We already sell skimmers, wall fittings and hose to pool dealers, and they keep asking for a cleaner to go with them. I want a two-wheel suction pool cleaner that works off the owner's filter pump, with nothing electrical in the water, and roams the floor by itself. Plan on 20,000 a year and a factory cost of €45, tooling share included. We have our own moulding shop, toolroom, sheet-metal and machining cells and an assembly line, plus outside suppliers for castings, rubber, foam, extrusions, springs, turned parts and bearings.

The pump gives 24 to 34 kPa (0.34 bar) of vacuum at about 8 m³/h. I need 1.3 N m at each wheel when it drives straight, and at least 6 m/min. Straight runs should be 2 to 3 m, with turns that vary from under half a turn to over a full one, so it doesn't repeat its track. It has to swallow leaves and stones up to 14 mm, get over 10 mm floor steps and not sit nose to a wall all afternoon. It joins standard 38 mm pool hose, which must be free to turn, and the far end goes into a 38 mm skimmer port. Pack the first length of hose and the port fitting; we sell the other sections already.

The head has to fit a carton 320 mm wide, 270 high and 230 long, and head plus first hose should stay under 2.8 kg. People will haul it out by the hose, about 4 kg with water in it. It lives in chlorinated or salt water up to 35 °C, with grit and full sun, some four hours a day all season. Owners should be able to change the wearing parts at the poolside with ordinary hand tools.

---

**1. What the pump must give the wheels**

The 230 mm carton allows 200 mm wheels. At 6 m/min they turn at 9.5 rpm. Two wheels at 1.3 N m need about 3 W, while 8 m³/h at 24 kPa carries 53 W. The water motor may therefore leak, and letting debris through matters more than efficiency.

**2. A rotor that gives way to stones**

A rotor with fixed blades must end 14 mm short of its chamber to pass the debris. In a 44 mm radius chamber that leaves about 7 mm of blade outside the hub and a 14 mm gap for the water to bypass. I use six hinged vanes instead. They stand open to a radius of 45 mm with the flow and fold to 29 mm against it. The rotor sits 1.8 mm behind the centre of that 44 mm radius, so the front has 45.8 − 29 = 16.8 mm past a folded vane. A round chamber would leave only 42.2 − 29 = 13 mm behind the rotor, where a 14 mm stone could jam. The chamber's rear half is therefore set 3 mm further back, which leaves 16 mm.

Vanes 45.6 mm wide sweep 45.6 × (45² − 29²)/2 = 27 cm³ per radian. With 6 kPa across the rotor that gives 0.16 N m; 9.5 kPa at stall gives about 0.25 N m. At 400 rpm the vanes take 68 l/min of the 133 available, so half may leak past.

**3. A ratio between 33 and 42**

Two wheels need 2.6 N m. If the gears lose half, 0.16 N m needs at least 33:1. At 400 rpm, 6 m/min allows at most 42:1. I choose 34:1:

- A 12-tooth rotor pinion drives a 32-tooth gear through two idlers: 2.67:1. The idlers carry the drive from beside the chamber to a shaft 70 mm ahead of the axle.
- A 12-tooth pinion drives a 152-tooth ring inside each wheel: 12.7:1.

A closed gearbox on the axle would compete with the chamber for the same space. The wheel has room for a large ring already.

There is no differential. If one tyre slips, the other pinion carries the whole stall torque: 0.25 × 2.67 / 0.006 = 111 N. Over 13.3 mm of engaged tooth, with a form factor near 0.3, that is 28 MPa. The half-shafts and their pinions are PBT-GF30, with a short-term strength of about 130 MPa; fatigue in warm water is to be tested.

**4. Gear centres held by a plastic tub**

One moulded chassis carries all the gear axes, so their centres don't depend on how two housings are screwed together. The idler pins stand out of sleeves on one side only, because the chamber fills the other. A 2 mm web ties these sleeves to the turbine shaft's sleeve and to the keel, right beside the gears. I estimate 0.2 mm of opening in the first mesh under load, still to be tested. Rotor, idler and drive gear teeth are 8 mm wide without draft, so the load spreads along them.

**5. Turning by running one wheel backward**

Letting the left wheel stand still would be simpler. At the same cam speed, though, equal turns would take 2.3 times as long and cut the straight runs to 1.9 m. Instead, the left hub has a second ring of 118 outward-facing teeth. Moving the left pinion from the outer ring to the inner one reverses the wheel, 29% faster. The tooth tips of the rings stand over 15 mm apart and the pinion is under 14.8 mm across, so it can't engage both.

The left shaft swings about a hexagon ball in the drive gear. A slide moves its outer bearing 4.2 mm, which is 4.2/124.2 rad = 1.9°. A cam pushes the slide forward against two springs, 24 N together. In a notch they still give 14 N. A slipping tyre, at an estimated 8 N, pushes back with 8 × 100/59 × tan 20° × 1.12 = 5.5 N, where 1.12 is the lever of the pinion over the bearing. With the 13 N of grip that the brief's torque needs, it is 9 N, still under 14.

**6. One small gear, used six times**

Six 37/12 stages give 859:1 from a single mould. One cam turn takes 859/33.8 = 25.4 wheel turns, or 16 m. Five notches of different length give turns of about 150° to 435° before slip, with runs near 2.6 m. The roller drops over a square edge, so the change is quick, and climbs out on a 34° ramp.

There is no slip clutch yet. A jammed cam will therefore break a tooth, so a clutch must go between the last gear and the cam before these are released.

**7. Wheels that run in grit**

Each hub has two polymer ball bearings, a 6003 on the chassis stub and a 608 on an 8 mm shoulder bolt. Their centres are 16.7 mm apart, and the floor load and pinion load both fall between them. They need no grease and don't rust. Stainless bearings would take too much of €45.

The TPU tyre is moulded 2.1% small and stretched over a toothed rim.

**8. Skirts, and a body that may rear**

Two rows of four hinged flaps hold the suction under the head. Each is a ski with its tip 15 mm above the floor. A one-piece skirt would lift along its whole length over one stone.

The body hangs free on the axle, so it can rear at a wall. A skid would hold it level but block that. The price is that about 3 N of hose drag lifts the nose 15°, by estimate. That is 3 × 0.1 = 0.3 N m for both wheels, against the 2.6 N m asked, so the body would go over first. It must get a tail stop that meets the floor once the nose has risen. At 2.6 N m a stop 0.1 m behind the axle takes 2.6/0.1 = 26 N off the wheels, more than the estimated 20 N of suction that presses them down, so the suction must rise with it. The stop's reach, and whether the head still rears at a wall, have to be worked out and tested.

**9. The hose end**

A swivel with a 39 mm journal, 8 mm long, lets the hose turn. Its flange carries the lift: 40 N on a 0.85 mm ledge is about 0.4 MPa. The foam float displaces 220 cm³ and gives about 2 N of lift, which rights the sinking head. A TPE cone, tapering from 53 to 40 mm, wedges in the skimmer port, whose nominal 38 mm (1½ inch) means a socket of about 48 mm.

**10. Materials and making**

At 20,000 a year moulds pay back, and moulding gives these gear seats and snap joints without machining.

- Chassis, covers and skirt brackets: ASA, for sun. The main walls are 2.5 mm, with 0.6° or 0.75° of draft on most faces. Side cores form the bush's seat and the slide's pocket.
- Gears, rotor, vanes, slide, hubs, flaps and swivel parts: acetal. Nylon takes up water; 0.5% of swelling would move a 152 mm gear ring by 0.8 mm.
- Rotor: bore drilled after moulding, because draft would spoil a hole 82 mm long.
- Cuff and cone: TPE. Float: closed-cell foam.
- Shaft and pins: 6 mm 316 stainless bar, cut and chamfered.
- Bought: hose, bearings, shoulder bolts, moulded-in M6 inserts, three 4.2 × 50 screws. The springs are coiled from stainless wire.

There are no cables; the hose is the only supply line.

**Assembly**

1. Put the slide in with bearing, roller and slack springs. Push it forward and let it drop in front of its stop ribs.
2. Lay in the rotor with its vanes. Lay the reduction gears and cam on their cradles, and push pin and shaft through.
3. Fit idlers, bush, drive gear and half-shafts.
4. Fit the swivel to the turbine cover and seat it. Its side arm keeps the turbine shaft and idler pins in.
5. Fit the barrel cover and three screws, which clamp both covers.
6. Snap on brackets and flaps.
7. Bolt on the wheels and snap in the caps.
8. Push on the hose with float, cuff and cone.

**Check against the brief**

- 1.3 N m a wheel, driving straight: 2.7 N m before losses; to be tested. Not met on the floor: the body needs its tail stop, and a tyre that slips at the estimated 8 N passes only 8 × 0.1 = 0.8 N m, so each wheel's grip must rise to 13 N while the stop bears on the floor. At the same friction that takes about 20 × 13/8 + 26 = 59 N of suction, three times the present; whether the pump can spare it, with the cheeks 12 mm above the floor, is to be tested. The reversing wheel is limited to 14/(tan 20° × 1.12) × 0.059 = 2.0 N m; above that its pinion is pushed out of mesh against the springs.
- 6 m/min: 7.4 at 400 rpm; vane leakage to be tested.
- Runs and turns: 2.6 m and 150° to 435° calculated; tyre slip to be tested.
- 14 mm debris: the way from inlet to swivel passes it, with 16 mm at the rotor and nearly 18 mm at the inlet. For a stone carried round the rotor, a folded vane leaves 13 + 3 = 16 mm behind it and 44 − 29 = 15 mm above and below; whether stones pass there, and how much more water leaks by than in a round chamber, is to be tested. Whether the flaps ride over a loose 14 mm stone or push it along is to be tested. So is whether leaves pass the 36 × 18 mm inlet and the vanes without catching.
- 10 mm steps: the flaps ride over 12 mm. Climbing takes the wheels about 20 × 0.044 = 0.9 N m together, and 0.3 N m already lifts the nose 15°, so this needs the tail stop too, and then a test. The chassis cheeks clear the floor by 12 mm. At 9 mm they would seal better, but a 10 mm lump between the wheels would touch them. So would the edge of a 10 mm step when one wheel runs along below it: the tilt lifts that cheek by barely 1 mm, and the tyres are soft. How much of the estimated 20 N of suction the wider gap costs is to be tested.
- Walls: not shown. Slipping tyres let the cam turn on and reverse the left wheel within 2.6 m of tyre travel; whether that frees the head, with the tail stop in, is to be tested.
- Carton: met for the head, 282 wide, 239 high, 203 long. The first hose and port cone come with it; how they are packed is to be worked out.
- 2.8 kg: met on an estimate of 2.3 kg.
- Lifting by the hose: the swivel holds a straight pull; a sideways pull and the cuff's grip are to be tested.
- 38 mm hose and port: met, by tapers of 36 to 39 mm and 40 to 53 mm. Hose free to turn: 0.15 mm of play round the swivel; binding by grit to be tested.
- Water, sun and grit: materials chosen for it; season's wear in the flooded gears to be tested. The springs are still 304, which pits in salt water, and must become 316.
- Poolside service: met for flaps and wheels. Flaps snap, and the wheel bolt comes out through its cap with a 4 mm hex key. To be tested for tyres, whose lips must stretch 12% to pass the rim's teeth, for vanes, which need the covers and right wheel off and the shaft drawn, for gears, some of which need the left wheel off and their own pin drawn too, and for the pressed-in wheel bearings.
- 20,000 a year: moulding suits it, but cavities, cycle times and assembly time are still to be worked out.
- €45: not costed; parts, labour and the moulds' share must be worked out before release. Repeated gears, flaps and hubs and polymer bearings serve it; the clutch will add to it.

The model that follows still lacks the tail stop and the slip clutch, and nothing in it yet raises the suction to give the wheels the grip they need. I won't release the chassis or the turbine cover, which forms the chamber's upper half, for tooling until the stop is in and each wheel grips to 13 N with it on the floor.

design.py (build123d, millimetres) builds the pieces and their assembly, and ends with product, the parts list, where each made piece names the folder of its shop programs. Its other words: bodies: what moves as one, the first standing still; joins: how the copies of a body hold; joints: a tree, each at 0 in the pose drawn; stops: copies that meet at the end of a range; couples: gears, screws, belts and cables; followers: pushed along until they touch; rolls: how it runs on the floor; springs: their two ends; order: each copy with the way it comes from, and how far; show: about six seconds of the product at work; along: threaded on before the wire is fixed; pushed: stays until it is moved on; wobbles: wheels off centre; yearly: how many are made in a year; spec: the ratings, loads, sizes and flows of such a product; drives: what moves each axis. Part 1 of 2:

FILE: design.py
"""Two-wheel suction pool cleaner: a vane turbine drives both wheels, and a cam reverses the left one to steer."""
import functools
import math

from build123d import *


# Frame: x along the axle, the grille toward -y. The right wheel is at -x, the steered left wheel at +x.
# Chassis and covers have their origin in the middle of the axle; all gear axes lie at its height.
AXLE = 100
DRAFT = 0.75
FINE_DRAFT = 0.6  # teeth, bores and guides
LEAN = math.tan(math.radians(DRAFT))
FINE = math.tan(math.radians(FINE_DRAFT))
WALL, LEAD_IN = 2.5, 0.3
STRETCH = 0.979  # soft sleeves and tyres are moulded at this share of the size that they grip

# Gears, module 1, 20 degrees
PINION_TEETH, IDLER_TEETH, DRIVE_TEETH, REDUCTION_TEETH = 12, 30, 32, 37
OUTER_RING_TEETH, INNER_RING_TEETH = 152, 118
SHIFT = 0.3  # pinions and outer ring plus, inner ring minus
ADDENDUM, DEDENDUM = 1.05, 1.25  # with all play taken up, every mesh keeps a contact ratio over 1.15
RING_ADDENDUM = 1.25  # the rings' teeth are long, for the play of the slide
FLANK_PLAY = 0.05  # taken off each flank
DRIVE_Y = -(OUTER_RING_TEETH - PINION_TEETH) / 2
IDLER_2_Y = DRIVE_Y + (DRIVE_TEETH + IDLER_TEETH) / 2
IDLER_1_Y = IDLER_2_Y + IDLER_TEETH
TURBINE_Y = IDLER_1_Y + (IDLER_TEETH + PINION_TEETH) / 2 + SHIFT
REDUCTION_Y = TURBINE_Y - (REDUCTION_TEETH + PINION_TEETH) / 2 - SHIFT
GEAR_X, GEAR_WIDTH, GEAR_END = -32.7, 8, 8.3  # inner face of idlers and drive gear; their teeth have no draft, and bear over the whole face
STACK_X, STACK_STEP, STAGES = 34.5, 7, 6
STACK_WHEEL, STACK_LENGTH = 6, 13.7  # the last wheel carries the cam's torque
CRADLE_GAP = 0.8  # reduction gears and cam lie this far off their axes until their pins lift them

# Steel shaft and pins
PIN_D, PIN_CHAMFER = 6, 0.8
PIN_BORE, PIN_SEAT, PIN_LEAD_IN = 6.2, 6.1, 0.5
IDLER_PIN_LENGTH, REDUCTION_PIN_LENGTH, SHAFT_LENGTH = 37, 65.5, 170
PIN_X = -64.2  # outer end of the idler pins and the turbine shaft
REDUCTION_PIN_X = 27  # it lies between the chamber's wall and the cam

# Turbine
CHAMBER_Y, CHAMBER_R, CHAMBER_HALF = 10.5, 44, 24
CHAMBER_REAR = CHAMBER_Y + 3  # the middle of its rear half, set back so that stones pass behind the rotor
ROTOR_R, ROTOR_HALF, ROTOR_NECK_R, ROTOR_NECK, ROTOR_END = 22.8, 22.8, 7.3, 32, 41.2
VANES, VANE_PIVOT_R, VANE_CHORD, VANE_BOW, VANE_SWEEP = 6, 18.5, 26, 6, 54
VANE_WALL, VANE_BEAD, VANE_CORE, VANE_TIP, VANE_SOCKET = 1.8, 8, 4, 3.2, 8.5
VANE_TILT = 25  # of its chord in the mould, so that the root bead draws clear of the blade
VANE_LIPS = (-32, 79)  # degrees from radial, round a socket: its leading and its trailing lip
VANE_STOP, VANE_STOP_LENGTH = -15, 4  # the face on which an open vane lies
INLET_HALF, INLET_REAR = 18, -1

# Chassis
SIDE_X, BAY_X = 105, 102
NOSE_Y, NOSE_Z, NOSE_R, LIP = -68, -2, 24, 2
FRONT_Y, NOSE_FLOOR = NOSE_Y - NOSE_R, NOSE_Z - NOSE_R
REAR_Y = 52
PARTITION_Y = -50
SLOTS, SLOT_PITCH, SLOT_WIDTH, SLOT_X, SLOT_TOP = 34, 5.2, 2.7, -99.6, -4.5
BARREL_R, BARREL_X, BUSH_D, BUSH_LENGTH, BUSH_FLAT = 16.5, -60, 28.2, 15, 13.4
BUSH_X = -105.9  # it stands proud, so that the cover's end wall keeps it in
BUSH_SLEEVE_R, BUSH_REACH, JOURNAL = 9.1, 64.6, 9.5  # its sleeve passes through the barrel and ends at the drive gear
SLEEVE_R, SLEEVE_X0, SLEEVE_X1, SADDLE = 5.6, -63.8, -41.5, 3
WEB_X, WEB_WALL, WEB_TOP = SLEEVE_X1 - SADDLE / 2, 2, -1  # a web ties the sleeves beside their gears, and keeps these in mesh
STUB_R, STUB_SHOULDER_R, STUB_SHOULDER_X, STUB_X = 8.48, 10.5, 109.6, 119  # it carries a 6003 bearing
GUSSETS, GUSSET_R = (-35, -72, -108, -145), 36  # ribs round the stub axles
LUG_Y, LUG_R, LUG_BORE = 64, 10, 12
CHEEK_R, CHEEK_Y = 88, 49  # the cheeks clear the floor by 12
KEEL_Z = -80
SCREWS = [(0, -42.5), (-37, 38), (37, 38)]
BOSS_R, SCREW_D, SCREW_LENGTH, SCREW_SEAT_Z = 4.5, 4.2, 50, 35

# Steering
CAM_R, CAM_DROP, CAM_X, CAM_WIDTH, CAM_NECK_R = 35, 4.3, 93, 7, 9.4
CAM_HUB = BAY_X - CAM_X - 0.4  # it runs against the side wall
# One turn of the cam gives five pivots, 150 to 435 degrees less what the tyres slip, with straight runs of 2.6 m between them.
# The roller falls into each notch over a square edge, stops just short of its floor, and leaves it by a ramp of 34 degrees.
CAM_DWELLS, CAM_FALL, CAM_RAMP, CAM_START = (6, 0, 12, 3, 9), 10.5, 9.5, 10  # degrees of cam: dwells, room for the roller, ramps, way to the first edge
CAM_EDGE_R = 0.8
ROLLER_D, ROLLER_LENGTH, ROLLER_PIN = 10, 13.4, 5.5
ROLLER_Y = TURBINE_Y - CAM_R - ROLLER_D / 2
SLIDE_X0, SLIDE_X, SLIDE_X1, SLIDE_HALF, SLIDE_BACK, SLIDE_TRAVEL = 79.3, 92, 105.9, 15.7, 27.5, 4.2
ROLLER_X = (SLIDE_X + SLIDE_X1 + 0.1) / 2
SLIDE_BEARING_X, SLIDE_BEARING_R, SLIDE_BEARING_HALF = 102.2, 8, 3.5
YOKE_R, YOKE_Z = 10, 6  # the slide's ring round that bearing, and where it begins
SLIDE_ARM, SLIDE_PLAY = 5.3, 0.15  # the roller's arm is guided too, in the pocket's rear wall
SPRING_Z, SPRING_D, SPRING_WIRE, SPRING_COILS, SPRING_FREE, SPRING_FITTED = 12.2, 6.4, 0.7, 10, 28, 17.5
# The slide goes in far back, with its springs slack, is pushed forward, and drops in front of two stop ribs.
SLIDE_ENTRY, SLIDE_STOP = SPRING_FREE - SPRING_FITTED + 0.3, 2.5
POCKET_X, POCKET_FRONT = 79, -83.5
POCKET_REAR = DRIVE_Y + SLIDE_BACK + SLIDE_ENTRY + 0.3
HALF_SHAFT_D, HEX, HEX_LENGTH = 12, 10, 12.2
PINION_X, PINION_LENGTH, PINION_NOSE = 106.3, 18, 9.5
BALL_X, BALL_R, BALL_END, BALL_NECK, RIGHT_SHAFT_END = 22, 5.9, -4.2, 10, 29.1

# Wheels
WHEEL_X, WHEEL_WIDTH, PLATE = 111, 26, 2.8
RIM_R, COG_R, COGS, COG_WIDTH, TYRE_LIP = 80, 88, 40, 3.2, 2.9
SHOULDER_R, TREAD_R, TYRE_BAND, FINS, FIN_WIDTH = 88, 95.5, 2.8, 80, 3.4
HUMP_R, HUMP_SPAN, HUMP_ANGLES = 101.5, 14, (207, -36)
BEARING_BORE, BEARING_D, BEARING_WIDTH = 8, 22, 7  # size 608, on the bolt
STUB_BEARING_BORE, STUB_BEARING_D, STUB_BEARING_WIDTH = 17, 35, 10  # size 6003, on the stub axle
BOLT_SHOULDER, INSERT_D, INSERT_LENGTH = 16, 8.7, 12
BEARING_X = STUB_X + BOLT_SHOULDER - BEARING_WIDTH - 0.2  # the floor's load and the pinion's both lie between the two bearings
BOSS_X, BOSS_RIBS = 110, 6  # the hub's boss
VENTS = 8  # grooves under the tyre's inner lip, which let its air out
CAP_R, CAP_HEIGHT, CAP_HOLE = 19, 4, 13.6
CAP_LEG_R, CAP_LEG_WALL, CAP_LEG_WIDTH, CAP_LEG_LENGTH, CAP_BARB = 16.1, 1.2, 6, 5.5, 0.6

# Skirts
FLAP_PITCH, FLAP_WIDTH, FLAPS = 50, 49.4, 4
SKIRT_Y, RAIL_OFFSET, RAIL_Z = 2, 26, -55  # the channels and the rear row
CHANNEL_ROOF = -42  # the channels are deep, so that their outer lips spring aside for the brackets
BEAD_D, CHANNEL, CLIP_BORE, SAG = 4.4, 4.8, 5, 0.1  # the hinges hang in their play
LINK, LINK_WALL, LINK_TAIL = 27, 1.8, 5.3  # the tail, below the flap's pin, is the flap's stop
CLIP_WIDTH, CLIP_JAW, CLIP_MOUTH, CLIP_KEY_X = 24, 4.5, 3.7, 3  # the key lets a flap go on one way only
BLADE_WALL, BLADE_SLOPE, DROOP = 2.4, 48, 18  # the blades lie on the floor; off it they droop to a stop, and can't tuck under
BLADE_CURL = [(10, 15), (33, 53)]  # radius of each arc, and the slope at which it ends: a ski, whose tip stands 15 above the floor
HOOKS, BEAD_STOPS = [(12, 19), (28, 38), (57, 67), (83, 93)], (8.5, 40.5, 72)  # along each half of a channel, two hooks a bracket

# Barrel cover; an arch is the y of its crown, its height, and the y of its front and rear edge
COVER_X, FLARE_X, FLARE_BLEND = 108.8, 73, 8
BARREL_ARCH, FLARE_ARCH = (-10, 70, -92, 65), (-4, 87, -93, 85)
ARCH_SUNK = 4  # the arches spring from below the rim, which gives them draft
DECK_R, DECK_Z, DECK_REAR, DECK_SLOPE, DECK_BLEND = 49, 75, 69, 12, 6
RECESS_Y, RECESS_R, RECESS_Z = -14.5, 32.5, 62

# Swivel, hose and fittings
SWIVEL_Y, NECK_Z, NECK_R = -12, 58, 23
SWIVEL_JOURNAL = 8
SWIVEL_D, SWIVEL_TIP_D, SWIVEL_TIP_Z = 39, 36, 104  # taper for a 38 mm pool hose cuff
SWIVEL_FLANGE_Z, SWIVEL_BEAD_Z = NECK_Z - SWIVEL_JOURNAL - 0.4, 68.3
WASHER, RING_D, RING_TOP = 1.5, 44, 71.6
CUFF_Z, CUFF_LENGTH, CUFF_D, CUFF_SOCKET = 72, 65, 45, 28
HOSE_D, HOSE_ROOT_D, HOSE_BORE, HOSE_PITCH = 40, 36.5, 33, 5
HOSE_ARCH = [(-7, -1, 290), (-11, 9, 311), (-44, 80, 358), (-98, 173, 304), (-159, 176, 227)]
FLOAT_AT, FLOAT_WAY, FLOAT_D, FLOAT_LENGTH = (-229, 131, 151), (-50, -36, -53), 76, 68
HOSE_TAIL = [(-302, 64, 80)]
CONE_AT, CONE_WAY = (-377, -28, 35), (-29, -44, -9)
CONE_FLANGE_D, CONE_FLANGE, CONE_D, CONE_TIP_D, CONE_LENGTH = 69, 7, 53, 40, 56  # taper for a skimmer's suction port
SPIGOT_D, SPIGOT_LENGTH, COLLAR_D, COLLAR_LENGTH = 37, 26, 44, 22  # the hose's male cuff

BOTTOM = (Align.CENTER, Align.CENTER, Align.MIN)


def polar(r, degrees):
    return r * math.cos(math.radians(degrees)), r * math.sin(math.radians(degrees))


def outline(*points):
    """A face through points; a pair of points in place of one is an arc through the first to the second."""
    edges, last = [], Vector(points[0])
    for point in (*points[1:], points[0]):
        arc = isinstance(point[0], tuple)
        end = Vector(point[1] if arc else point)
        if (end - last).length > 1e-6:
            edges.append(Edge.make_three_point_arc(last, point[0], end) if arc else Edge.make_line(last, end))
        last = end
    face = Face(Wire(edges))
    return face if face.normal_at().Z > 0 else -face


def disc(r, x=0, y=0):
    return Pos(x, y) * Face(Wire.make_circle(r))


def oblong(x0, x1, y0, y1):
    return outline((x0, y0), (x1, y0), (x1, y1), (x0, y1))


def drafted(face, z0, z1, angle=DRAFT):
    """The face at z0, drawn to z1 with draft: it is smaller there."""
    step, edges = abs(z1 - z0) * math.tan(math.radians(angle)), face.edges()
    if len(edges) == 1:
        r = edges[0].radius
        return Pos(edges[0].arc_center) * turned((0, z0), (r, z0), (r - step, z1), (0, z1))
    if any(edge.geom_type != GeomType.LINE for edge in edges):
        return Solid.extrude_taper(Pos(Z=z0) * (face if z1 > z0 else -face), (0, 0, z1 - z0), angle)
    return drafted_polygon([edge @ 0 for edge in face.outer_wire().order_edges()], z0, z1, step)


def drafted_polygon(points, z0, z1, step):
    """A polygon at z0, drawn to z1, where each of its sides lies further in by step."""
    near = [Vector(*tuple(point)[:2], z0) for point in points]
    sides = [(b - a).normalized() for a, b in zip(near, near[1:] + near[:1])]
    turn = math.copysign(1, sum(a.cross(b).Z for a, b in zip(near, near[1:] + near[:1])))
    normals = [Vector(-side.Y, side.X) * turn for side in sides]
    far = [p + (a + b) * (step / (1 + a.dot(b))) + Vector(0, 0, z1 - z0) for p, a, b in zip(near, normals[-1:] + normals[:-1], normals)]
    walls = [(near[k - 1], near[k], far[k], far[k - 1]) for k in range(len(near))]
    return Solid(Shell([Face(Wire.make_polygon(corners)) for corners in (near, far, *walls)]))


def half_section(*points):
    """The sketch of a round feature, through (r, z) points."""
    return Plane.XZ * outline(*points)


def turned(*points):
    """A body of revolution about z, for cores and other tools."""
    return Solid.revolve(half_section(*points), 360, Axis.Z)


def across(face, x0, x1):
    """A (y, z) outline drawn straight from x0 to x1."""
    return Solid.extrude(Plane.YZ.offset(x0) * face, (x1 - x0, 0, 0))


def inward(face, x0, x1):
    """A (y, z) outline drawn from x0 to x1 with draft, as a side core forms it."""
    return Plane.YZ * drafted(face, x0, x1, FINE_DRAFT)


def lengthwise(*points):
    """An (x, z) outline drawn through the whole body, fore and aft."""
    return Solid.extrude(Plane.XZ.offset(120) * outline(*points), (0, 240, 0))


def band(x0, x1, wider):
    """All that lies between x0 and x1 at axle height; its sides lean, so that it is wider above (1) or below (-1)."""
    step = 110 * LEAN * wider
    return lengthwise((x0 + step, -110), (x1 - step, -110), (x1 + step, 110), (x0 - step, 110))


def tooth_points(count, shift=0, thin=FLANK_PLAY, phase=0, hollow=False, addendum=ADDENDUM):
    """The outline of a module 1 gear with a tooth at phase (in pitches); hollow: the room inside an internal gear."""
    pitch_r, angle = count / 2, math.radians(20)
    base = pitch_r * math.cos(angle)
    up, down = (DEDENDUM, addendum) if hollow else (addendum, DEDENDUM)
    tip, root = pitch_r + shift + up - thin, pitch_r + shift - down - thin

    def involute(r):
        pressure = math.acos(min(base / r, 1))
        return math.tan(pressure) - pressure

    def flank(r):
        return math.degrees((math.pi / 2 + 2 * shift * math.tan(angle)) / count + involute(pitch_r) - involute(r) - thin / base)

    middle = (2 * root + 3 * tip) / 5
    points = []
    for k in range(count):
        at = 360 * (k + phase) / count
        rise, fall = ([polar(r, at + side * flank(r)) for r in (root, middle, tip)] for side in (-1, 1))
        if count > 100:
            points += [rise[0], rise[2], fall[2], fall[0]]
        else:
            points += [rise[0], (rise[1], rise[2]), fall[2], (fall[1], fall[0])]
    return points


def teeth(count, **form):
    return outline(*tooth_points(count, **form))


def drafted_teeth(count, z0, z1, thin=FLANK_PLAY, **form):
    """Teeth that are full at z0 and thinner by their draft at z1."""
    if count > 100:
        return drafted_polygon(tooth_points(count, thin=thin, **form), z0, z1, abs(z1 - z0) * FINE)
    ends = [Pos(Z=z) * teeth(count, thin=thin + abs(z - z0) * FINE, **form) for z in (z0, z1)]
    return Solid.make_loft([end.outer_wire() for end in ends], ruled=True)


def hexagon(flats):
    return outline(*(polar(flats / math.sqrt(3), 60 * k) for k in range(6)))


# ---------------------------------------------------------------- chassis

RAILS = [(SKIRT_Y + way * RAIL_OFFSET, way) for way in (-1, 1)]  # y of each row of hinges, and the way that it faces
KEEL_FRONT, KEEL_REAR = (y - way * CHANNEL / 2 for y, way in RAILS)
CEILING = RAIL_Z + CHANNEL / 2
RAIL_LIP, HOOK_Z, RAIL_FOOT = RAIL_Z - 1.5, RAIL_Z - 2, RAIL_Z - 4.4
CHAMBER_OUT = CHAMBER_HALF + WALL
SLEEVES = (TURBINE_Y, IDLER_1_Y, IDLER_2_Y)


def nose_arc(r):
    y, z = polar(r, 225)
    return (NOSE_Y - r, NOSE_Z), ((NOSE_Y + y, NOSE_Z + z), (NOSE_Y, NOSE_Z - r))


def above_ramp(lift):
    """The keel between the skirts falls from the inlet to each cheek."""
    return lengthwise((-SIDE_X - 5, KEEL_Z + lift), (-CHAMBER_OUT - 2, RAIL_FOOT + lift), (CHAMBER_OUT + 2, RAIL_FOOT + lift),
                      (SIDE_X + 5, KEEL_Z + lift), (SIDE_X + 5, 30), (-SIDE_X - 5, 30))


@functools.cache
def tub():
    """The chassis's outer body, with a channel for each row of skirts."""
    front, rear, roof = KEEL_FRONT - CHANNEL, KEEL_REAR + CHANNEL, CHANNEL_ROOF
    profile = outline(
        (FRONT_Y - LIP, 0), (FRONT_Y - LIP, NOSE_Z), *nose_arc(NOSE_R), (-39, NOSE_FLOOR), (front - 2.3, roof - 1),
        (front - 1.8, RAIL_LIP), (front, RAIL_LIP), (front + 0.15, roof), (KEEL_FRONT - 0.15, roof), (KEEL_FRONT + 0.3, KEEL_Z - 1),
        (KEEL_REAR - 0.3, KEEL_Z - 1), (KEEL_REAR + 0.15, roof), (rear - 0.15, roof), (rear, RAIL_LIP), (rear + 1.8, RAIL_LIP),
        (rear + 2.3, roof - 0.5), (REAR_Y - 3.8, -28), (REAR_Y, 0))
    return across(profile, -SIDE_X, SIDE_X) & above_ramp(0)


@functools.cache
def gear_bays():
    """The room for the gears: a bay on each side of the turbine, and the trough of the drive shaft between them."""
    floor = CHANNEL_ROOF + WALL
    profile = outline(
        (FRONT_Y + WALL, 0), *nose_arc(NOSE_R - WALL), (-37.5, NOSE_FLOOR + WALL), (KEEL_FRONT - 6.3, floor), (KEEL_FRONT + WALL - 0.15, floor),
        (KEEL_FRONT + WALL + 0.4, KEEL_Z), (KEEL_REAR - WALL - 0.4, KEEL_Z), (KEEL_REAR - WALL + 0.15, floor), (KEEL_REAR + 6.5, floor),
        (REAR_Y - 6.2, -26.5), (REAR_Y - WALL, 0))
    centre = drafted(oblong(-CHAMBER_OUT, CHAMBER_OUT, PARTITION_Y - WALL, 70), 0, KEEL_Z - 5, -DRAFT)
    return (across(profile, -SIDE_X, SIDE_X) & above_ramp(WALL) & band(-BAY_X, BAY_X, 1)) - centre


def lower_drum(r, half):
    c = r / math.sqrt(2)
    profile = outline((CHAMBER_Y - r, 0), ((CHAMBER_Y - c, -c), (CHAMBER_Y, -r)), (CHAMBER_REAR, -r),
                      ((CHAMBER_REAR + c, -c), (CHAMBER_REAR + r, 0)))
    return across(profile, -half - 2, half + 2) & band(-half, half, 1)


def hook_windows():
    """Openings over the skirt hooks, through which the mould forms their upper faces; the innermost open into the chamber."""
    windows = []
    for y, way in RAILS:
        wall = y - way * CHANNEL / 2
        for x0, x1 in HOOKS:
            top = -26 if x1 < CHAMBER_HALF else CHANNEL_ROOF + 3
            draft = (top - HOOK_Z) * FINE
            profile = outline((wall - way * (0.15 + draft), top), (wall + way * (2.1 + draft), top), (wall + way * 2.1, HOOK_Z), (wall - way * 0.15, HOOK_Z))
            windows += [across(profile, side * x0, side * x1) for side in (-1, 1)]
    return windows


def sleeve_pockets():
    """Each sleeve holds its pin under a strap; the mould forms that from below."""
    pockets = []
    for y in SLEEVES:
        r, foot = PIN_SEAT / 2, PIN_SEAT / 2 - KEEL_Z * LEAN
        profile = outline((y + r, 0), ((y, r), (y - r, 0)), (y - foot, KEEL_Z), (y + foot, KEEL_Z))
        pockets.append(across(profile, SLEEVE_X0, SLEEVE_X1) & band(SLEEVE_X0 + SADDLE, SLEEVE_X1 - SADDLE, -1))
    return pockets


def sleeve_saddles():
    """Each sleeve carries its pin on a saddle at either end; the mould forms these from above."""
    saddles = []
    for y in SLEEVES:
        r = PIN_SEAT / 2
        profile = outline((y - r, 0), ((y, -r), (y + r, 0)), (y + r + 0.1, SLEEVE_R + 1), (y - r - 0.1, SLEEVE_R + 1))
        saddles.append(across(profile, SLEEVE_X0 - 1, SLEEVE_X1 + 1) - band(SLEEVE_X0 + SADDLE, SLEEVE_X1 - SADDLE, -1))
    return saddles


def bush_sleeve_r(x):
    """The outside of the bush's sleeve, which narrows by its draft toward the drive gear."""
    return BUSH_SLEEVE_R - (x - BUSH_X) * FINE


def right_cores():
    """What the right side core forms: the barrel with the bush's two seats and its flat, a hole in line with the shaft, and the seat of the transfer shaft."""
    wall, end = BARREL_X - WALL, BARREL_X + 1
    barrel = turned((0, -SIDE_X - 1), (BUSH_D / 2 + 0.16, -SIDE_X - 1), (BUSH_D / 2, BUSH_X + BUSH_LENGTH),
                    (BUSH_D / 2 - 0.8, BUSH_X + BUSH_LENGTH), (BUSH_D / 2 - 1.1, wall), (bush_sleeve_r(wall) + 0.05 + LEAD_IN, wall),
                    (bush_sleeve_r(wall) + 0.05, wall + LEAD_IN), (bush_sleeve_r(end) + 0.05, end), (0, end))
    flat = inward(oblong(DRIVE_Y - 20, DRIVE_Y + 20, -20, BUSH_FLAT + 0.3), -SIDE_X - 1, BUSH_X + BUSH_LENGTH)
    deeper = across(oblong(DRIVE_Y - 20, DRIVE_Y + 20, -20, 20), BUSH_X + BUSH_LENGTH, 0)
    return [(Plane.YZ * Pos(DRIVE_Y, 0) * barrel) & (flat + deeper), across(disc(PIN_SEAT / 2, TURBINE_Y), -SIDE_X - 1, 1 - BAY_X), *axle_cores(-1)]


def slide_pocket():
    """The slide's pocket, with a lead-in at its mouth, a rib beside each spring's seat and the two stop ribs on its floor."""
    mouth = SIDE_X + 1
    draft = (mouth - SLIDE_X) * FINE
    front, half, stop = POCKET_FRONT - draft, SLIDE_HALF + SLIDE_PLAY + draft, DRIVE_Y + SLIDE_BACK + SLIDE_TRAVEL - (SLIDE_X - POCKET_X) * FINE
    pocket = inward(oblong(front, POCKET_REAR + draft, -half, half), mouth, POCKET_X)
    pocket += Plane.YZ * drafted(oblong(front - 0.6, POCKET_REAR + 0.7, -half - 0.6, half + 0.6), SIDE_X, SIDE_X - 1, 45)
    for side in (-1, 1):
        seat = side * (SPRING_Z - SPRING_D / 2 - 1.4)
        pocket -= inward(oblong(front - 2, POCKET_FRONT + 1.7, seat - 1.1, seat + 1.1), POCKET_X, mouth)
        pocket -= inward(oblong(stop, POCKET_REAR + 1, side * SPRING_Z - 1.2, side * SPRING_Z + 1.2), POCKET_X, POCKET_X + SLIDE_STOP)
    return pocket


def left_cores():
    """What the left side core forms: the slide's pocket, the guide of its arm, the oblong shaft opening, and the seats of shaft, pin and transfer shaft."""
    mouth, under = SIDE_X + 1, -SLIDE_HALF - 0.3 - WALL
    r, end = SLIDE_ARM + SLIDE_PLAY + (mouth - SLIDE_X) * FINE, ROLLER_Y + SLIDE_ENTRY + 0.3
    guide = inward(outline((POCKET_REAR - 2, r), (POCKET_REAR - 2, -r), (end, -r), ((end + r, 0), (end, r))), mouth, POCKET_X + 0.1)
    relief = inward(outline((NOSE_Y + 1, under), (NOSE_Y + 1, NOSE_FLOOR + WALL), (-37.2, NOSE_FLOOR + WALL), (POCKET_REAR - 1, -31.5),
                            (POCKET_REAR, -31.5), (POCKET_REAR, under)), mouth, POCKET_X)
    nose = [polar(NOSE_R - WALL + 0.2, angle) for angle in (224, 238, 252, 266)]
    corner = inward(outline((NOSE_Y + nose[0][0], 0.6 - SLIDE_HALF), *((NOSE_Y + y, NOSE_Z + z) for y, z in nose),
                            (NOSE_Y + nose[-1][0], 0.6 - SLIDE_HALF)), mouth, POCKET_X)
    r = HALF_SHAFT_D / 2 + 1.5
    opening = outline((DRIVE_Y, r), ((DRIVE_Y - r, 0), (DRIVE_Y, -r)), (DRIVE_Y + SLIDE_TRAVEL, -r),
                      ((DRIVE_Y + SLIDE_TRAVEL + r, 0), (DRIVE_Y + SLIDE_TRAVEL, r)))
    pin = across(disc(PIN_SEAT / 2, REDUCTION_Y), REDUCTION_PIN_X + 3, mouth)
    return [slide_pocket(), guide, relief, corner, across(opening, POCKET_X - 3.5, POCKET_X + 1), pin,
            across(disc(PIN_SEAT / 2, TURBINE_Y), BAY_X - 1, mouth), *axle_cores(1)]


def axle_cores(side):
    """The pin that carries the insert in the mould, and the lug's bore."""
    return [across(disc(3), side * (SIDE_X - 0.5), side * STUB_X),
            inward(disc(LUG_BORE / 2, LUG_Y), side * (SIDE_X + 4), side * (BAY_X - 1))]


def inserts():
    """The two inserts where they are moulded in."""
    return [Plane((side * STUB_X, 0, 0), (0, 1, 0), (side, 0, 0)).location * make_insert() for side in (-1, 1)]


def stub_axle(side):
    """The seat of the wheel's inner bearing."""
    tip = STUB_X - 1
    return Plane.YZ * turned(*((r, side * x) for r, x in ((0, SIDE_X), (STUB_R, SIDE_X), (STUB_R, tip - 0.5), (STUB_R - 0.5, tip), (0, tip))))


def side_ribs(side):
    """Gussets round a stub axle, whose steps are its bearing's shoulder, and the cheek's flange, on which a knocked wheel lands."""
    wall, tip, clear = side * SIDE_X, side * STUB_SHOULDER_X, side * COVER_X
    cone = Plane.YZ * turned((0, wall), (GUSSET_R, wall), (GUSSET_R, wall + side * 0.5), (STUB_BEARING_D / 2 + 4, clear), (STUB_SHOULDER_R, clear),
                             (STUB_SHOULDER_R, tip), (0, tip))
    gussets = [inward(Rot(Z=angle) * oblong(STUB_R - 2, GUSSET_R + 1, -1.1, 1.1), wall, tip) & cone for angle in GUSSETS]
    gussets.append(inward(oblong(-1.1, 1.1, STUB_R - 2, STUB_SHOULDER_R), wall, tip))
    end, out, inner = side * COVER_X, CHEEK_R - 0.1, CHEEK_R - 2.3
    ring = Plane.YZ * turned((inner, wall), (out, wall), (out - 0.05, end), (inner + 0.05, end))
    return [*gussets, ring & inward(oblong(3 - CHEEK_Y, CHEEK_Y - 3, -AXLE, 0), wall, end)]


def cradles():
    """Three rails under the reduction gears and a saddle under the cam's neck, on which they lie until pin and shaft are in."""
    start, middle = STACK_X - 1.5, (REDUCTION_Y + TURBINE_Y) / 2
    plans = [(start, KEEL_FRONT + 0.8, KEEL_FRONT + 2.8), (start, middle - 1.1, middle + 1.1), (STACK_X + STACK_STEP, KEEL_REAR - 2.9, KEEL_REAR - 0.9)]
    wheels = [across(disc(REDUCTION_TEETH / 2 + 1 + CRADLE_GAP, y), 0, SIDE_X) for y in (REDUCTION_Y, TURBINE_Y)]
    rails = [drafted(oblong(x, POCKET_X - 1, y0, y1), -14, KEEL_Z, -FINE_DRAFT) - wheels for x, y0, y1 in plans]
    saddle = drafted(oblong(CAM_X - 3.8, CAM_X - 1.8, KEEL_FRONT + 2, KEEL_REAR - 2), 0.6 - CAM_NECK_R, KEEL_Z, -FINE_DRAFT)
    return [*rails, saddle - across(disc(CAM_NECK_R + CRADLE_GAP, TURBINE_Y), 0, SIDE_X)]


def ledge():
    """The shelf behind the bays, on which the cover's rear rim lies from end to end."""
    stations = [SIDE_X * k / 20 for k in range(-20, 21)]
    edge = [(x, arch(x, 1, 1)[4].Y) for x in stations]
    with BuildPart() as shelf:
        with BuildSketch():
            with BuildLine():
                Spline(*edge)
                Polyline(edge[-1], (SIDE_X, REAR_Y - 1), (-SIDE_X, REAR_Y - 1), edge[0])
            make_face()
        extrude(amount=WALL, dir=(0, 0, -1))
    return shelf.part - lower_drum(CHAMBER_R, CHAMBER_HALF)


def screw_holes():
    return [Pos(x, y) * turned((0, -17), (1.6, -17), (1.7, 1), (2.1, 2), (2.1, 3), (0, 3)) for x, y in SCREWS]


def make_chassis():
    cheek_z = -math.sqrt(CHEEK_R**2 - CHEEK_Y**2)
    lug = polar(LUG_R, -45)
    cheek = outline((NOSE_Y - 3, NOSE_FLOOR + 1), ((-56, -46), (-CHEEK_Y - 1.5, cheek_z + 3)), (-CHEEK_Y, cheek_z), ((0, -CHEEK_R), (CHEEK_Y, cheek_z)),
                    (LUG_Y - 4, -14), (LUG_Y + lug[0], lug[1]), (LUG_Y + LUG_R, 0), (NOSE_Y, 0))
    upstand = outline((PARTITION_Y - 5, 0), (PARTITION_Y - 4, 10), (-20, 10), (-14, 14), (20, 14), (26, LUG_R), (LUG_Y, LUG_R),
                      ((LUG_Y + lug[0], -lug[1]), (LUG_Y + LUG_R, 0)))
    with BuildPart() as body:
        add(tub())
        for side in (-1, 1):
            add(across(cheek, side * (BAY_X - 2), side * SIDE_X) - band(1 - BAY_X, BAY_X - 1, -1))
        add(gear_bays(), mode=Mode.SUBTRACT)

        # The lower half of the turbine chamber, with its inlet, hangs between the two bays.
        add(drafted(oblong(-CHAMBER_HALF, CHAMBER_HALF, PARTITION_Y, 70), 0, KEEL_Z, -DRAFT), mode=Mode.SUBTRACT)
        add(lower_drum(CHAMBER_R + WALL, CHAMBER_OUT - 0.5) - gear_bays())
        reach = CHAMBER_HALF + 1.2
        for y, way in RAILS:
            top = -20 if way < 0 else -30
            for face, foot, out in ((y + way * CHANNEL / 2, RAIL_LIP, way), (y - way * CHANNEL / 2, RAIL_FOOT, -way)):
                add(across(outline((face + out * 0.1, foot), (face + out * 2.1, foot), (face + out * 2.55, top), (face - out * 0.35, top)), -reach, reach))
            for x in (side * x for x in BEAD_STOPS for side in (-1, 1)):
                plan = oblong(x - 1, x + 1, *sorted((y - way * 3.2, y + way * 0.6)))
                add(drafted(plan, CEILING, top if abs(x) < reach else CHANNEL_ROOF + 1, -DRAFT))
        add(drafted(oblong(-INLET_HALF - 2.3, INLET_HALF + 2.3, KEEL_FRONT + 1, INLET_REAR + 2.3), RAIL_FOOT, -25, -DRAFT))
        x, y = SCREWS[0]
        add(drafted(disc(BOSS_R, x, y), 0, -20))
        add(drafted(oblong(x - 1.2, x + 1.2, PARTITION_Y - 1, CHAMBER_Y - CHAMBER_R + 3), 0, -19))
        add(lower_drum(CHAMBER_R, CHAMBER_HALF), mode=Mode.SUBTRACT)
        add(drafted(oblong(-INLET_HALF, INLET_HALF, KEEL_FRONT + 2.15, INLET_REAR), RAIL_FOOT, -20), mode=Mode.SUBTRACT)
        add(across(disc(ROTOR_NECK_R + 0.6, TURBINE_Y), -CHAMBER_OUT - 1, CHAMBER_OUT + 1), mode=Mode.SUBTRACT)

        # Rim: side walls, the rear ledge that closes the cover from below, stub axles and lugs.
        add(ledge())
        for side in (-1, 1):
            add(across(upstand, side * (BAY_X - 1), side * SIDE_X) - band(-BAY_X, BAY_X, 1))
            add(stub_axle(side))
            add(inward(disc(LUG_BORE / 2 + WALL, LUG_Y), side * SIDE_X, side * (SIDE_X + 3.5)))
            add(side_ribs(side))

        # Fittings of the bays, each rising from the floor.
        barrel = outline((DRIVE_Y + BARREL_R, 0), ((DRIVE_Y, BARREL_R), (DRIVE_Y - BARREL_R, 0)), (FRONT_Y + 1, 0), (FRONT_Y + 1, -30),
                         (DRIVE_Y + BARREL_R + 0.4, -30))
        roof, front, back = SLIDE_HALF + 2.8, POCKET_FRONT - WALL, POCKET_REAR + WALL
        housing = outline((back + 0.5, CHANNEL_ROOF), (back - 0.2, roof), (front + 4, roof), ((front + 1.3, roof - 1.2), (front + 0.2, roof - 4)),
                          (front - 0.1, -10.5), (FRONT_Y, -10.5), (FRONT_Y, CHANNEL_ROOF))
        fittings = [across(barrel, -SIDE_X, BARREL_X + 1) & band(-SIDE_X - 5, BARREL_X, -1),
                    across(housing, POCKET_X - 4, SIDE_X) & band(POCKET_X - WALL, SIDE_X + 5, -1)]
        walls = [(STACK_X - 2.7, STACK_X - 0.5, KEEL_FRONT + 1, 1.2, 6),  # these two carry the reduction pin
                 (POCKET_X - 2.3, POCKET_X - 0.1, POCKET_REAR + 1, 1.2, 8),
                 (CHAMBER_OUT - 1, STACK_X - 1.5, KEEL_FRONT + 1.1, KEEL_FRONT + 3, -4),
                 (CHAMBER_OUT - 1, POCKET_X - 1, PARTITION_Y - 2.3, PARTITION_Y - 0.1, -1),
                 (WEB_X - WEB_WALL / 2, WEB_X + WEB_WALL / 2, IDLER_2_Y, KEEL_REAR - 1, WEB_TOP)]
        fittings += [drafted(oblong(*plan), top, KEEL_Z, -DRAFT) for *plan, top in walls] + cradles()
        for y in SLEEVES:
            foot = SLEEVE_R - KEEL_Z * LEAN
            sleeve = outline((y + SLEEVE_R, 0), ((y, SLEEVE_R), (y - SLEEVE_R, 0)), (y - foot, KEEL_Z), (y + foot, KEEL_Z))
            fittings.append(across(sleeve, SLEEVE_X0 - 2, SLEEVE_X1 + 2) & band(SLEEVE_X0, SLEEVE_X1, -1))
        for x, y in SCREWS[1:]:
            fittings.append(drafted(disc(BOSS_R, x, y), 0, RAIL_FOOT, -DRAFT))
            fittings.append(drafted(oblong(*sorted((math.copysign(CHAMBER_OUT - 0.5, x), x)), y - 1, y + 1), -1, RAIL_FOOT, -DRAFT))
        room = gear_bays() + across(oblong(-100, 100, 0, 30), -SIDE_X, SIDE_X)
        for fitting in fittings:
            add(fitting & room)
        for x, y in SCREWS:
            add(drafted(disc(3.2, x, y), 0, 2))  # pilots for the turbine cover

        # Cored from below: grille, sleeves and rear bosses.
        tube = across(disc(BARREL_R - 0.1, DRIVE_Y), -SIDE_X, BARREL_X)
        slots = []
        for k in range(SLOTS):
            x = SLOT_X + k * SLOT_PITCH
            blind = x < BARREL_X
            slot = drafted(oblong(x - SLOT_WIDTH / 2, x + SLOT_WIDTH / 2, FRONT_Y - 1, DRIVE_Y + (14 if blind else 4)), NOSE_FLOOR - 1, SLOT_TOP)
            slots.append(slot - tube if blind else slot)
        add(slots, mode=Mode.SUBTRACT)
        add(sleeve_pockets(), mode=Mode.SUBTRACT)
        add(sleeve_saddles(), mode=Mode.SUBTRACT)
        for x, y in SCREWS[1:]:
            add(drafted(disc(2.2, x, y), -20, RAIL_FOOT, -DRAFT), mode=Mode.SUBTRACT)

        # Hooks that keep the skirt brackets in their channels.
        hooks = []
        for y, way in RAILS:
            wall = y - way * CHANNEL / 2
            hook = outline((wall - way, HOOK_Z), (wall + way * 1.2, HOOK_Z), (wall + way * 1.2, HOOK_Z - 0.6), (wall - way * 0.2, RAIL_FOOT + 0.1),
                           (wall - way, RAIL_FOOT + 0.1))
            hooks += [across(hook, side * (x0 + 0.3), side * (x1 - 0.3)) for x0, x1 in HOOKS for side in (-1, 1)]
        add(hook_windows(), mode=Mode.SUBTRACT)
        add(hooks)
        for core in (*right_cores(), *left_cores(), *screw_holes(), *inserts()):
            add(core, mode=Mode.SUBTRACT)
    return body.part


# ---------------------------------------------------------------- covers

def blend(a, b, width):
    """The greater of two distances, with the corner between them rounded over that width."""
    return max(a, b) + max(width - abs(a - b), 0) ** 2 / (4 * width)


def off_skin(x, y, z):
    """How far a point lies outside the cover: an oval barrel that flares at both ends, blended into the swivel's deck."""
    flare = blend(abs(x) - FLARE_X, 0, FLARE_BLEND) / (COVER_X - FLARE_X)
    crown_y, height, front, rear = (a + (b - a) * flare for a, b in zip(BARREL_ARCH, FLARE_ARCH))
    wide, high = crown_y - front if y < crown_y else rear - crown_y, height + ARCH_SUNK
    u, v = (y - crown_y) / wide, (z + ARCH_SUNK) / high
    barrel = (math.hypot(u, v) - 1) * math.hypot(u, v) / math.hypot(u / wide, v / high)
    roll = DECK_Z + ARCH_SUNK
    top = math.hypot(max(y - DECK_REAR + roll, 0), z + ARCH_SUNK) - roll
    flank = math.hypot(x, min(y - SWIVEL_Y, 0)) - DECK_R - (DECK_Z - z) * math.tan(math.radians(DECK_SLOPE))
    return -blend(-barrel, -blend(top, flank, DECK_BLEND), DECK_BLEND)


def arch(x, inset, steps):
    """Points of the cover's section at x, or of that of the room at an inset under its skin."""
    points = []
    for k in range(steps + 1):
        (y, z), near, far = polar(1, 180 * k / steps), 40, 110
        while far - near > 0.002:
            r = (near + far) / 2
            near, far = (r, far) if off_skin(x, r * y, r * z - ARCH_SUNK) < -inset else (near, r)
        points.append(Vector(x, r * y, r * z - ARCH_SUNK))
    drops = [Vector(0, 0, -3.5 * k) for k in range(1, 5)]
    return [*(points[0] + drop for drop in drops[::-1]), *points, *(points[-1] + drop for drop in drops)]


@functools.cache
def barrel(inset):
    """The cover's outer body, lofted along the axle, or with an inset the room inside it."""
    rows, end = 80, COVER_X + 11
    skin = Face.make_surface_from_array_of_points([arch(end * (2 * k / rows - 1), inset, 72) for k in range(rows + 1)], tol=0.04, min_deg=3, max_deg=3)
    right, *rims, left = skin.edges().sort_by(Axis.X)
    chords = [Edge.make_line(edge @ 0, edge @ 1) for edge in (right, left)]
    solid = Solid(Shell([skin, Face(Wire([right, chords[0]])), Face(Wire([left, chords[1]])), Face(Wire([rims[0], chords[0], rims[1], chords[1]]))]))
    return solid & band(inset - COVER_X, COVER_X - inset, -1)


def cover_notches():
    """The end walls clear the pinions, stub axles and lugs."""
    notches = []
    for y0, y1, r in ((DRIVE_Y, DRIVE_Y + SLIDE_TRAVEL + 1, 8.5), (-0.1, 0.1, STUB_SHOULDER_R + 0.5), (LUG_Y - 0.1, LUG_Y + 0.1, LUG_BORE / 2 + 3)):
        c = r / math.sqrt(2)
        notch = outline((y0 - r - 0.1, -5), (y0 - r, 0), ((y0 - c, c), (y0, r)), (y1, r), ((y1 + c, c), (y1 + r, 0)), (y1 + r + 0.1, -5))
        notches += [across(notch, side * (COVER_X - WALL - 1), side * (COVER_X + 1)) for side in (-1, 1)]
    return notches


def cover_hollows():
    """The recess round the swivel, with its rounded lip, and the wells of the three screws."""
    r = RECESS_R
    recess = Pos(0, RECESS_Y) * turned((0, RECESS_Z), (r - 2, RECESS_Z), ((r - 0.6, RECESS_Z + 0.6), (r, RECESS_Z + 2)), (r + 0.25, DECK_Z - 2.5),
                                       ((r + 0.7, DECK_Z - 1.1), (r + 1.8, DECK_Z - 0.2)), (r + 4.8, DECK_Z + 1), (0, DECK_Z + 1))
    return [recess, *(drafted(disc(4.3, x, y), SCREW_SEAT_Z, DECK_Z + 2, -FINE_DRAFT) for x, y in SCREWS)]


def make_barrel_cover():
    # The recess and the wells hang from the skin, so the room inside leaves their walls standing.
    hanging = [drafted(disc(RECESS_R + 2.3, 0, RECESS_Y), RECESS_Z - WALL, DECK_Z + 5, -1.5),
               *(drafted(disc(6.1, x, y), SCREW_SEAT_Z - WALL, DECK_Z + 5, -FINE_DRAFT) for x, y in SCREWS)]
    holes = [drafted(disc(NECK_R + 0.5, 0, SWIVEL_Y), RECESS_Z - WALL - 1, RECESS_Z + 1, 0),
             *(drafted(disc(2.3, x, y), SCREW_SEAT_Z - WALL - 1, SCREW_SEAT_Z + 1, 0) for x, y in SCREWS)]
    with BuildPart() as cover:
        add(barrel(0))
        add(barrel(WALL) - hanging, mode=Mode.SUBTRACT)
        add([*cover_hollows(), *holes, *cover_notches()], mode=Mode.SUBTRACT)
        split(bisect_by=Plane.XY)
    return cover.part


def upper_drum(inset):
    """The upper half of the chamber: round behind, square in front under the swivel."""
    r, half = CHAMBER_R + WALL - inset, CHAMBER_OUT - inset
    y, z = polar(r, 45)
    profile = outline((CHAMBER_Y - r, 0), (CHAMBER_Y - r + r * LEAN, r), (CHAMBER_REAR, r), ((CHAMBER_REAR + y, z), (CHAMBER_REAR + r, 0)))
    return across(profile, -half - 1, half + 1) & band(-half, half, -1)


def arm_bars():
    """The side arm's two bars and its cross bar, which keeps shaft and pins in: plan, underside and top."""
    bars = [(oblong(PIN_X - 1.3, 1 - CHAMBER_OUT, y - 1.3, y + 1.3), 12, 18) for y in ((IDLER_1_Y + IDLER_2_Y) / 2, IDLER_1_Y + 13)]
    return [*bars, (oblong(PIN_X - 3.1, PIN_X - 0.5, IDLER_2_Y - 6, TURBINE_Y + 6), 0, 19)]


def make_turbine_cover():
    with BuildPart() as cover:
        add(upper_drum(0))
        add(drafted(disc(NECK_R, 0, SWIVEL_Y), CHAMBER_R + 1, NECK_Z))
        for x, y in SCREWS:
            add(drafted(disc(BOSS_R + 0.2, x, y), 0, SCREW_SEAT_Z - WALL, FINE_DRAFT))
            tie = oblong(-1.2, 1.2, y, CHAMBER_Y - CHAMBER_R - 0.5) if x == 0 else oblong(*sorted((x, math.copysign(CHAMBER_HALF + 0.7, x))), y - 1.2, y + 1.2)
            add(drafted(tie, 0, SCREW_SEAT_Z - 4))
        for plan, underside, top in arm_bars():
            add(drafted(plan, underside, top))
        add(upper_drum(WALL), mode=Mode.SUBTRACT)
        ledge_z, bore = NECK_Z - SWIVEL_JOURNAL, SWIVEL_D / 2 + 0.15
        add(Pos(0, SWIVEL_Y) * turned((0, CHAMBER_R - 1), (20.95, CHAMBER_R - 1), (20.85, ledge_z), (bore, ledge_z),
                                      (bore + SWIVEL_JOURNAL * FINE, NECK_Z), (0, NECK_Z)), mode=Mode.SUBTRACT)
        add(across(disc(ROTOR_NECK_R + 0.6, TURBINE_Y), -CHAMBER_OUT - 1, CHAMBER_OUT + 1), mode=Mode.SUBTRACT)
        for x, y in SCREWS:
            add(Pos(x, y) * turned((0, 0), (3.4, 0), (3.4, 2.2), (2.6, 2.2), (2.28, SCREW_SEAT_Z - WALL), (0, SCREW_SEAT_Z - WALL)), mode=Mode.SUBTRACT)
    return cover.part


# ---------------------------------------------------------------- turbine and gears

def at_socket(k, *steps):
    """The point that steps of (length, degrees from radial) reach from the middle of a socket."""
    place = Rot(Z=360 * k / VANES) * Pos(sum((Vector(polar(*step)) for step in steps), Vector(VANE_PIVOT_R, 0)))
    return tuple(place.position)[:2]


def flank_point(k, inset):
    return polar(ROTOR_R - inset, 360 * (k - 0.55) / VANES)


def rotor_section(inset):
    """Six sockets, each with a lobe ahead of it that backs the open vane, and a flank behind it onto which the vane folds."""
    r, (leading, trailing), points = VANE_SOCKET / 2 + inset, VANE_LIPS, []
    lip = (r, leading), (inset, VANE_STOP - 90)
    crest = *lip, (VANE_STOP_LENGTH - 2 * inset, VANE_STOP)
    for k in range(VANES):
        points += [(flank_point(k, inset), at_socket(k, *crest, (1.5, VANE_STOP - 105))), at_socket(k, *crest), at_socket(k, *lip),
                   (at_socket(k, (r, 180)), at_socket(k, (r, trailing), (inset, trailing + 90)))]
    return outline(points[-1][1], *points)


def rotor_pocket():
    """It cores the hub from each end, a wall's thickness inside sockets and flanks."""
    r, points = VANE_SOCKET / 2 + 2.3, []
    for k in range(VANES):
        points += [(flank_point(k, 2.6), at_socket(k, (r, -66))), (at_socket(k, (r, 180)), at_socket(k, (r, 100)))]
    return outline(points[-1][1], *points)


def running_bore(z0, z1):
    """The half section of a gear's bore on its steel pin, with a lead-in at each end."""
    r, lead = PIN_BORE / 2, PIN_LEAD_IN
    return half_section((0, z0), (r + lead, z0), (r, z0 + lead), (r, z1 - lead), (r + lead, z1), (0, z1))


def rotor_blank():
    """As moulded, with a tapered hole from each end that is drilled out afterwards."""
    with BuildPart() as rotor:
        loft([rotor_section(0), Pos(Z=ROTOR_HALF) * rotor_section(ROTOR_HALF * FINE)], ruled=True)
        add(drafted(rotor_pocket(), ROTOR_HALF, 1.1, FINE_DRAFT), mode=Mode.SUBTRACT)
        add(drafted(disc(ROTOR_NECK_R + 0.05), ROTOR_NECK, 0, -FINE_DRAFT))
        extrude(Pos(Z=ROTOR_NECK) * teeth(PINION_TEETH, shift=SHIFT), GEAR_WIDTH)
        add(drafted(disc(4.6), ROTOR_NECK + GEAR_WIDTH, ROTOR_END, 10))
        add(drafted(disc(PIN_BORE / 2 - 0.05), ROTOR_END, 0, FINE_DRAFT), mode=Mode.SUBTRACT)
        mirror(about=Plane.XY)
    return rotor.part


def make_rotor():
    with BuildPart() as rotor:
        add(rotor_blank())
        with Locations(Plane.XY.offset(ROTOR_END), Plane.YX.offset(ROTOR_END)):
            CounterSinkHole(PIN_BORE / 2, PIN_BORE / 2 + PIN_LEAD_IN, ROTOR_END, counter_sink_angle=90)
    return rotor.part


def vane_core(side):
    return drafted(disc(VANE_CORE / 2), side * ROTOR_HALF, side * 1, FINE_DRAFT)


def make_vane():
    """Its root bead, cored from both ends, lies on the z axis."""
    tip, r = polar(VANE_CHORD, -VANE_TILT), VANE_TIP / 2
    with BuildPart() as vane:
        with BuildSketch():
            with BuildLine():
                SagittaArc((0, 0), tip, VANE_BOW)
            trace(line_width=VANE_WALL)
            Circle(VANE_BEAD / 2)
            with Locations(tip):
                Circle(r)
                add(outline((0, 0), (-r, 0), (-r - 0.2, 4)))
        extrude(amount=ROTOR_HALF, both=True)
        add([vane_core(side) for side in (-1, 1)], mode=Mode.SUBTRACT)
    return vane.part


def web_pockets(hub_r, rim_r, z0, z1, web=2.4):
    """Rings that core a gear from its faces at z0 and z1 and leave a web in the middle."""
    middle = (z0 + z1) / 2
    return [turned((hub_r, z), (rim_r, z), (rim_r - 0.2, floor), (hub_r + 0.2, floor)) for z, floor in ((z0, middle - web / 2), (z1, middle + web / 2))]


IDLER_HUB = GEAR_X + CHAMBER_OUT + 0.4  # it reaches to the chamber's wall


def make_idler():
    """The inner face of its teeth is at z = 0."""
    with BuildPart() as gear:
        extrude(teeth(IDLER_TEETH), GEAR_WIDTH)
        add(web_pockets(5.6, IDLER_TEETH / 2 - 3.6, 0, GEAR_WIDTH), mode=Mode.SUBTRACT)
        revolve(half_section((0, IDLER_HUB), (5.5, IDLER_HUB), (5.6, 0), (5.6, GEAR_END), (0, GEAR_END)))
        revolve(running_bore(IDLER_HUB, GEAR_END), mode=Mode.SUBTRACT)
    return gear.part


DRIVE_HUB = GEAR_X + BALL_X - 5  # its inner end
DRIVE_WEB = RIGHT_SHAFT_END + GEAR_X - 0.1  # the floor of the right shaft's socket


def make_drive_gear():
    """The inner face of its teeth is at z = 0. The right shaft's hexagon lies under the teeth, and the left shaft's ball in the hub."""
    r = 8.6
    with BuildPart() as gear:
        extrude(teeth(DRIVE_TEETH, phase=0.5), GEAR_WIDTH)
        add(web_pockets(r, DRIVE_TEETH / 2 - 3.6, 0, GEAR_WIDTH), mode=Mode.SUBTRACT)
        revolve(half_section((0, DRIVE_HUB), (r - 0.2, DRIVE_HUB), (r, 0), (r, GEAR_END), (0, GEAR_END)))
        add(drafted(hexagon(HEX + 0.4), DRIVE_HUB, DRIVE_WEB - 2.4, FINE_DRAFT), mode=Mode.SUBTRACT)
        add(drafted(hexagon(HEX + 0.1), DRIVE_WEB, GEAR_END, -FINE_DRAFT), mode=Mode.SUBTRACT)
        for mouth, way in ((DRIVE_HUB, 1), (GEAR_END, -1)):
            add(drafted(hexagon(HEX + 1.4), mouth, mouth + way, 45), mode=Mode.SUBTRACT)
    return gear.part


def make_reduction_gear():
    with BuildPart() as gear:
        extrude(teeth(REDUCTION_TEETH, phase=0.5), STACK_WHEEL)
        for face, hub_r in enumerate((5.8, 7.6)):
            add(web_pockets(hub_r, REDUCTION_TEETH / 2 - 3.7, 0, STACK_WHEEL)[face], mode=Mode.SUBTRACT)
        extrude(Pos(Z=STACK_WHEEL) * teeth(PINION_TEETH, shift=SHIFT), STACK_LENGTH - STACK_WHEEL)
        revolve(running_bore(0, STACK_LENGTH), mode=Mode.SUBTRACT)
    return gear.part


def cam_track(inset):
    """Five notches between five equal lands; the roller stands at 180 degrees, and the cam turns toward falling angles."""
    land = (360 - sum(CAM_DWELLS)) / len(CAM_DWELLS) - CAM_FALL - CAM_RAMP
    high, low, at, points, edges = CAM_R - inset, CAM_R - CAM_DROP - inset, 180 + CAM_START, [], []
    top, foot = (math.degrees(inset / r) for r in (high, low))
    for dwell in CAM_DWELLS:
        floor = at + CAM_FALL + dwell
        rise = floor + CAM_RAMP
        points += [polar(high, at - top), polar(low, at - foot), (polar(low, (at + floor) / 2), polar(low, floor + foot / 3)),
                   (polar((low + high) / 2, (floor + rise) / 2 + (foot + top) / 6), polar(high, rise + top / 3)),
                   (polar(high, rise + land / 2), polar(high, rise + land - top))]
        edges += [polar(high, at - top), polar(high, rise + top / 3)]
        at = rise + land
    track = outline(*points)
    return track.fillet_2d(CAM_EDGE_R, [track.vertices().sort_by_distance(edge)[0] for edge in edges])

def make_cam():
    """Its track begins at z = 0; the hub below is splined to the last reduction gear's pinion."""
    mouth = STACK_X + (STAGES - 1) * STACK_STEP + STACK_WHEEL + 0.2 - CAM_X
    with BuildPart() as cam:
        loft([cam_track(0), Pos(Z=CAM_WIDTH) * cam_track(CAM_WIDTH * FINE)], ruled=True)
        loft([Pos(Z=WALL) * cam_track(2.8), Pos(Z=CAM_WIDTH) * cam_track(2.7)], ruled=True, mode=Mode.SUBTRACT)
        add(drafted(disc(CAM_NECK_R), 0, mouth))
        add(drafted(disc(6), WALL, CAM_HUB))
        add(drafted_teeth(PINION_TEETH, mouth, 0, thin=-0.06, shift=SHIFT, phase=0), mode=Mode.SUBTRACT)
        revolve(running_bore(0, CAM_HUB), mode=Mode.SUBTRACT)
    return cam.part


def pinion_end(length):
    """A half-shaft's pinion and the nose that stops at the wheel's plate, with the hole that cores them."""
    end = length + PINION_LENGTH + PINION_NOSE
    with BuildPart() as part:
        add(drafted_teeth(PINION_TEETH, length, length + PINION_LENGTH, thin=-0.04, shift=SHIFT))
        add(drafted(disc(4.2), length + PINION_LENGTH, end))
    return part.part, drafted(disc(2.6), end, length - 18, FINE_DRAFT)


def shaft_pockets(z0, z1, count):
    """Pockets from both sides, which leave zigzag ribs on a middle web."""
    step, pockets = (z1 - z0) / count, []
    for k in range(count):
        z, slant = z0 + k * step, 2 * (-1) ** k
        first, last = slant * (k > 0), slant * (k < count - 1)
        plan = outline((-3.3, z + 1.1 - first), (3.3, z + 1.1 + first), (3.3, z + step - 1.1 - last), (-3.3, z + step - 1.1 + last))
        pockets += [Plane.XZ * drafted(plan, side * 1.25, side * 7, -2) for side in (-1, 1)]
    return pockets


def right_shaft_core():
    return drafted(disc(2.5), 0, HEX_LENGTH + JOURNAL, FINE_DRAFT)


def left_shaft_core():
    return drafted(disc(2), BALL_END, BALL_NECK, FINE_DRAFT)


def make_right_shaft():
    """Its hexagon end is at z = 0. It has a journal beside the drive gear and one beside its pinion, both on the taper of the bush's bore."""
    length, r = PINION_X - RIGHT_SHAFT_END, HALF_SHAFT_D / 2
    pinion, core = pinion_end(length)
    a, b, c, d = ((r + (z - HEX_LENGTH) * FINE, z) for z in (HEX_LENGTH, HEX_LENGTH + JOURNAL, length - JOURNAL, length))
    with BuildPart() as shaft:
        add(drafted(hexagon(HEX), 0, HEX_LENGTH, -FINE_DRAFT))
        revolve(half_section((0, HEX_LENGTH), a, b, (r - 0.1, b[1] + 1), (r - 0.1, c[1] - 1), c, d, (0, length)))
        add(pinion)
        add([core, right_shaft_core()], mode=Mode.SUBTRACT)
        add(shaft_pockets(HEX_LENGTH + JOURNAL + 1.5, length - 19.5, 3), mode=Mode.SUBTRACT)
    return shaft.part


def make_left_shaft():
    """The middle of its hexagon ball is at z = 0."""
    length, neck = PINION_X + BALL_X, BALL_NECK
    pinion, core = pinion_end(length)
    with BuildPart() as shaft:
        Sphere(BALL_R)
        extrude(Pos(Z=BALL_END) * hexagon(HEX), 2 * BALL_R, mode=Mode.INTERSECT)
        revolve(half_section((0, 0), (4.4, 0), (4.4, neck - 2), (HALF_SHAFT_D / 2, neck), (HALF_SHAFT_D / 2, length), (0, length)))
        add(pinion)
        add([core, left_shaft_core()], mode=Mode.SUBTRACT)
        add(shaft_pockets(neck + 1.5, length - 19.5, 9), mode=Mode.SUBTRACT)
    return shaft.part


def make_bush():
    """The right shaft's bearing: a long sleeve, and a rim with a flat that keeps it from turning; its outer face is at z = 0."""
    inner, r, reach = HALF_SHAFT_D / 2 + 0.1, BUSH_D / 2 - 0.1, BUSH_REACH
    outer, nose = inner + reach * FINE, bush_sleeve_r(BUSH_X + reach)
    with BuildPart() as bush:
        revolve(half_section((outer + 0.4, 0), (r + 0.16, 0), (r, BUSH_LENGTH - LEAD_IN), (r - LEAD_IN, BUSH_LENGTH), (r - 2.25, BUSH_LENGTH),
                             (r - 2.4, WALL), (bush_sleeve_r(BUSH_X + WALL), WALL), (nose, reach - 0.5), (nose - 0.5, reach), (inner, reach),
                             (outer, 0.4)))
        add(drafted(oblong(-20, 20, -20, BUSH_FLAT + 0.15), 0, reach, FINE_DRAFT), mode=Mode.INTERSECT)
    return bush.part
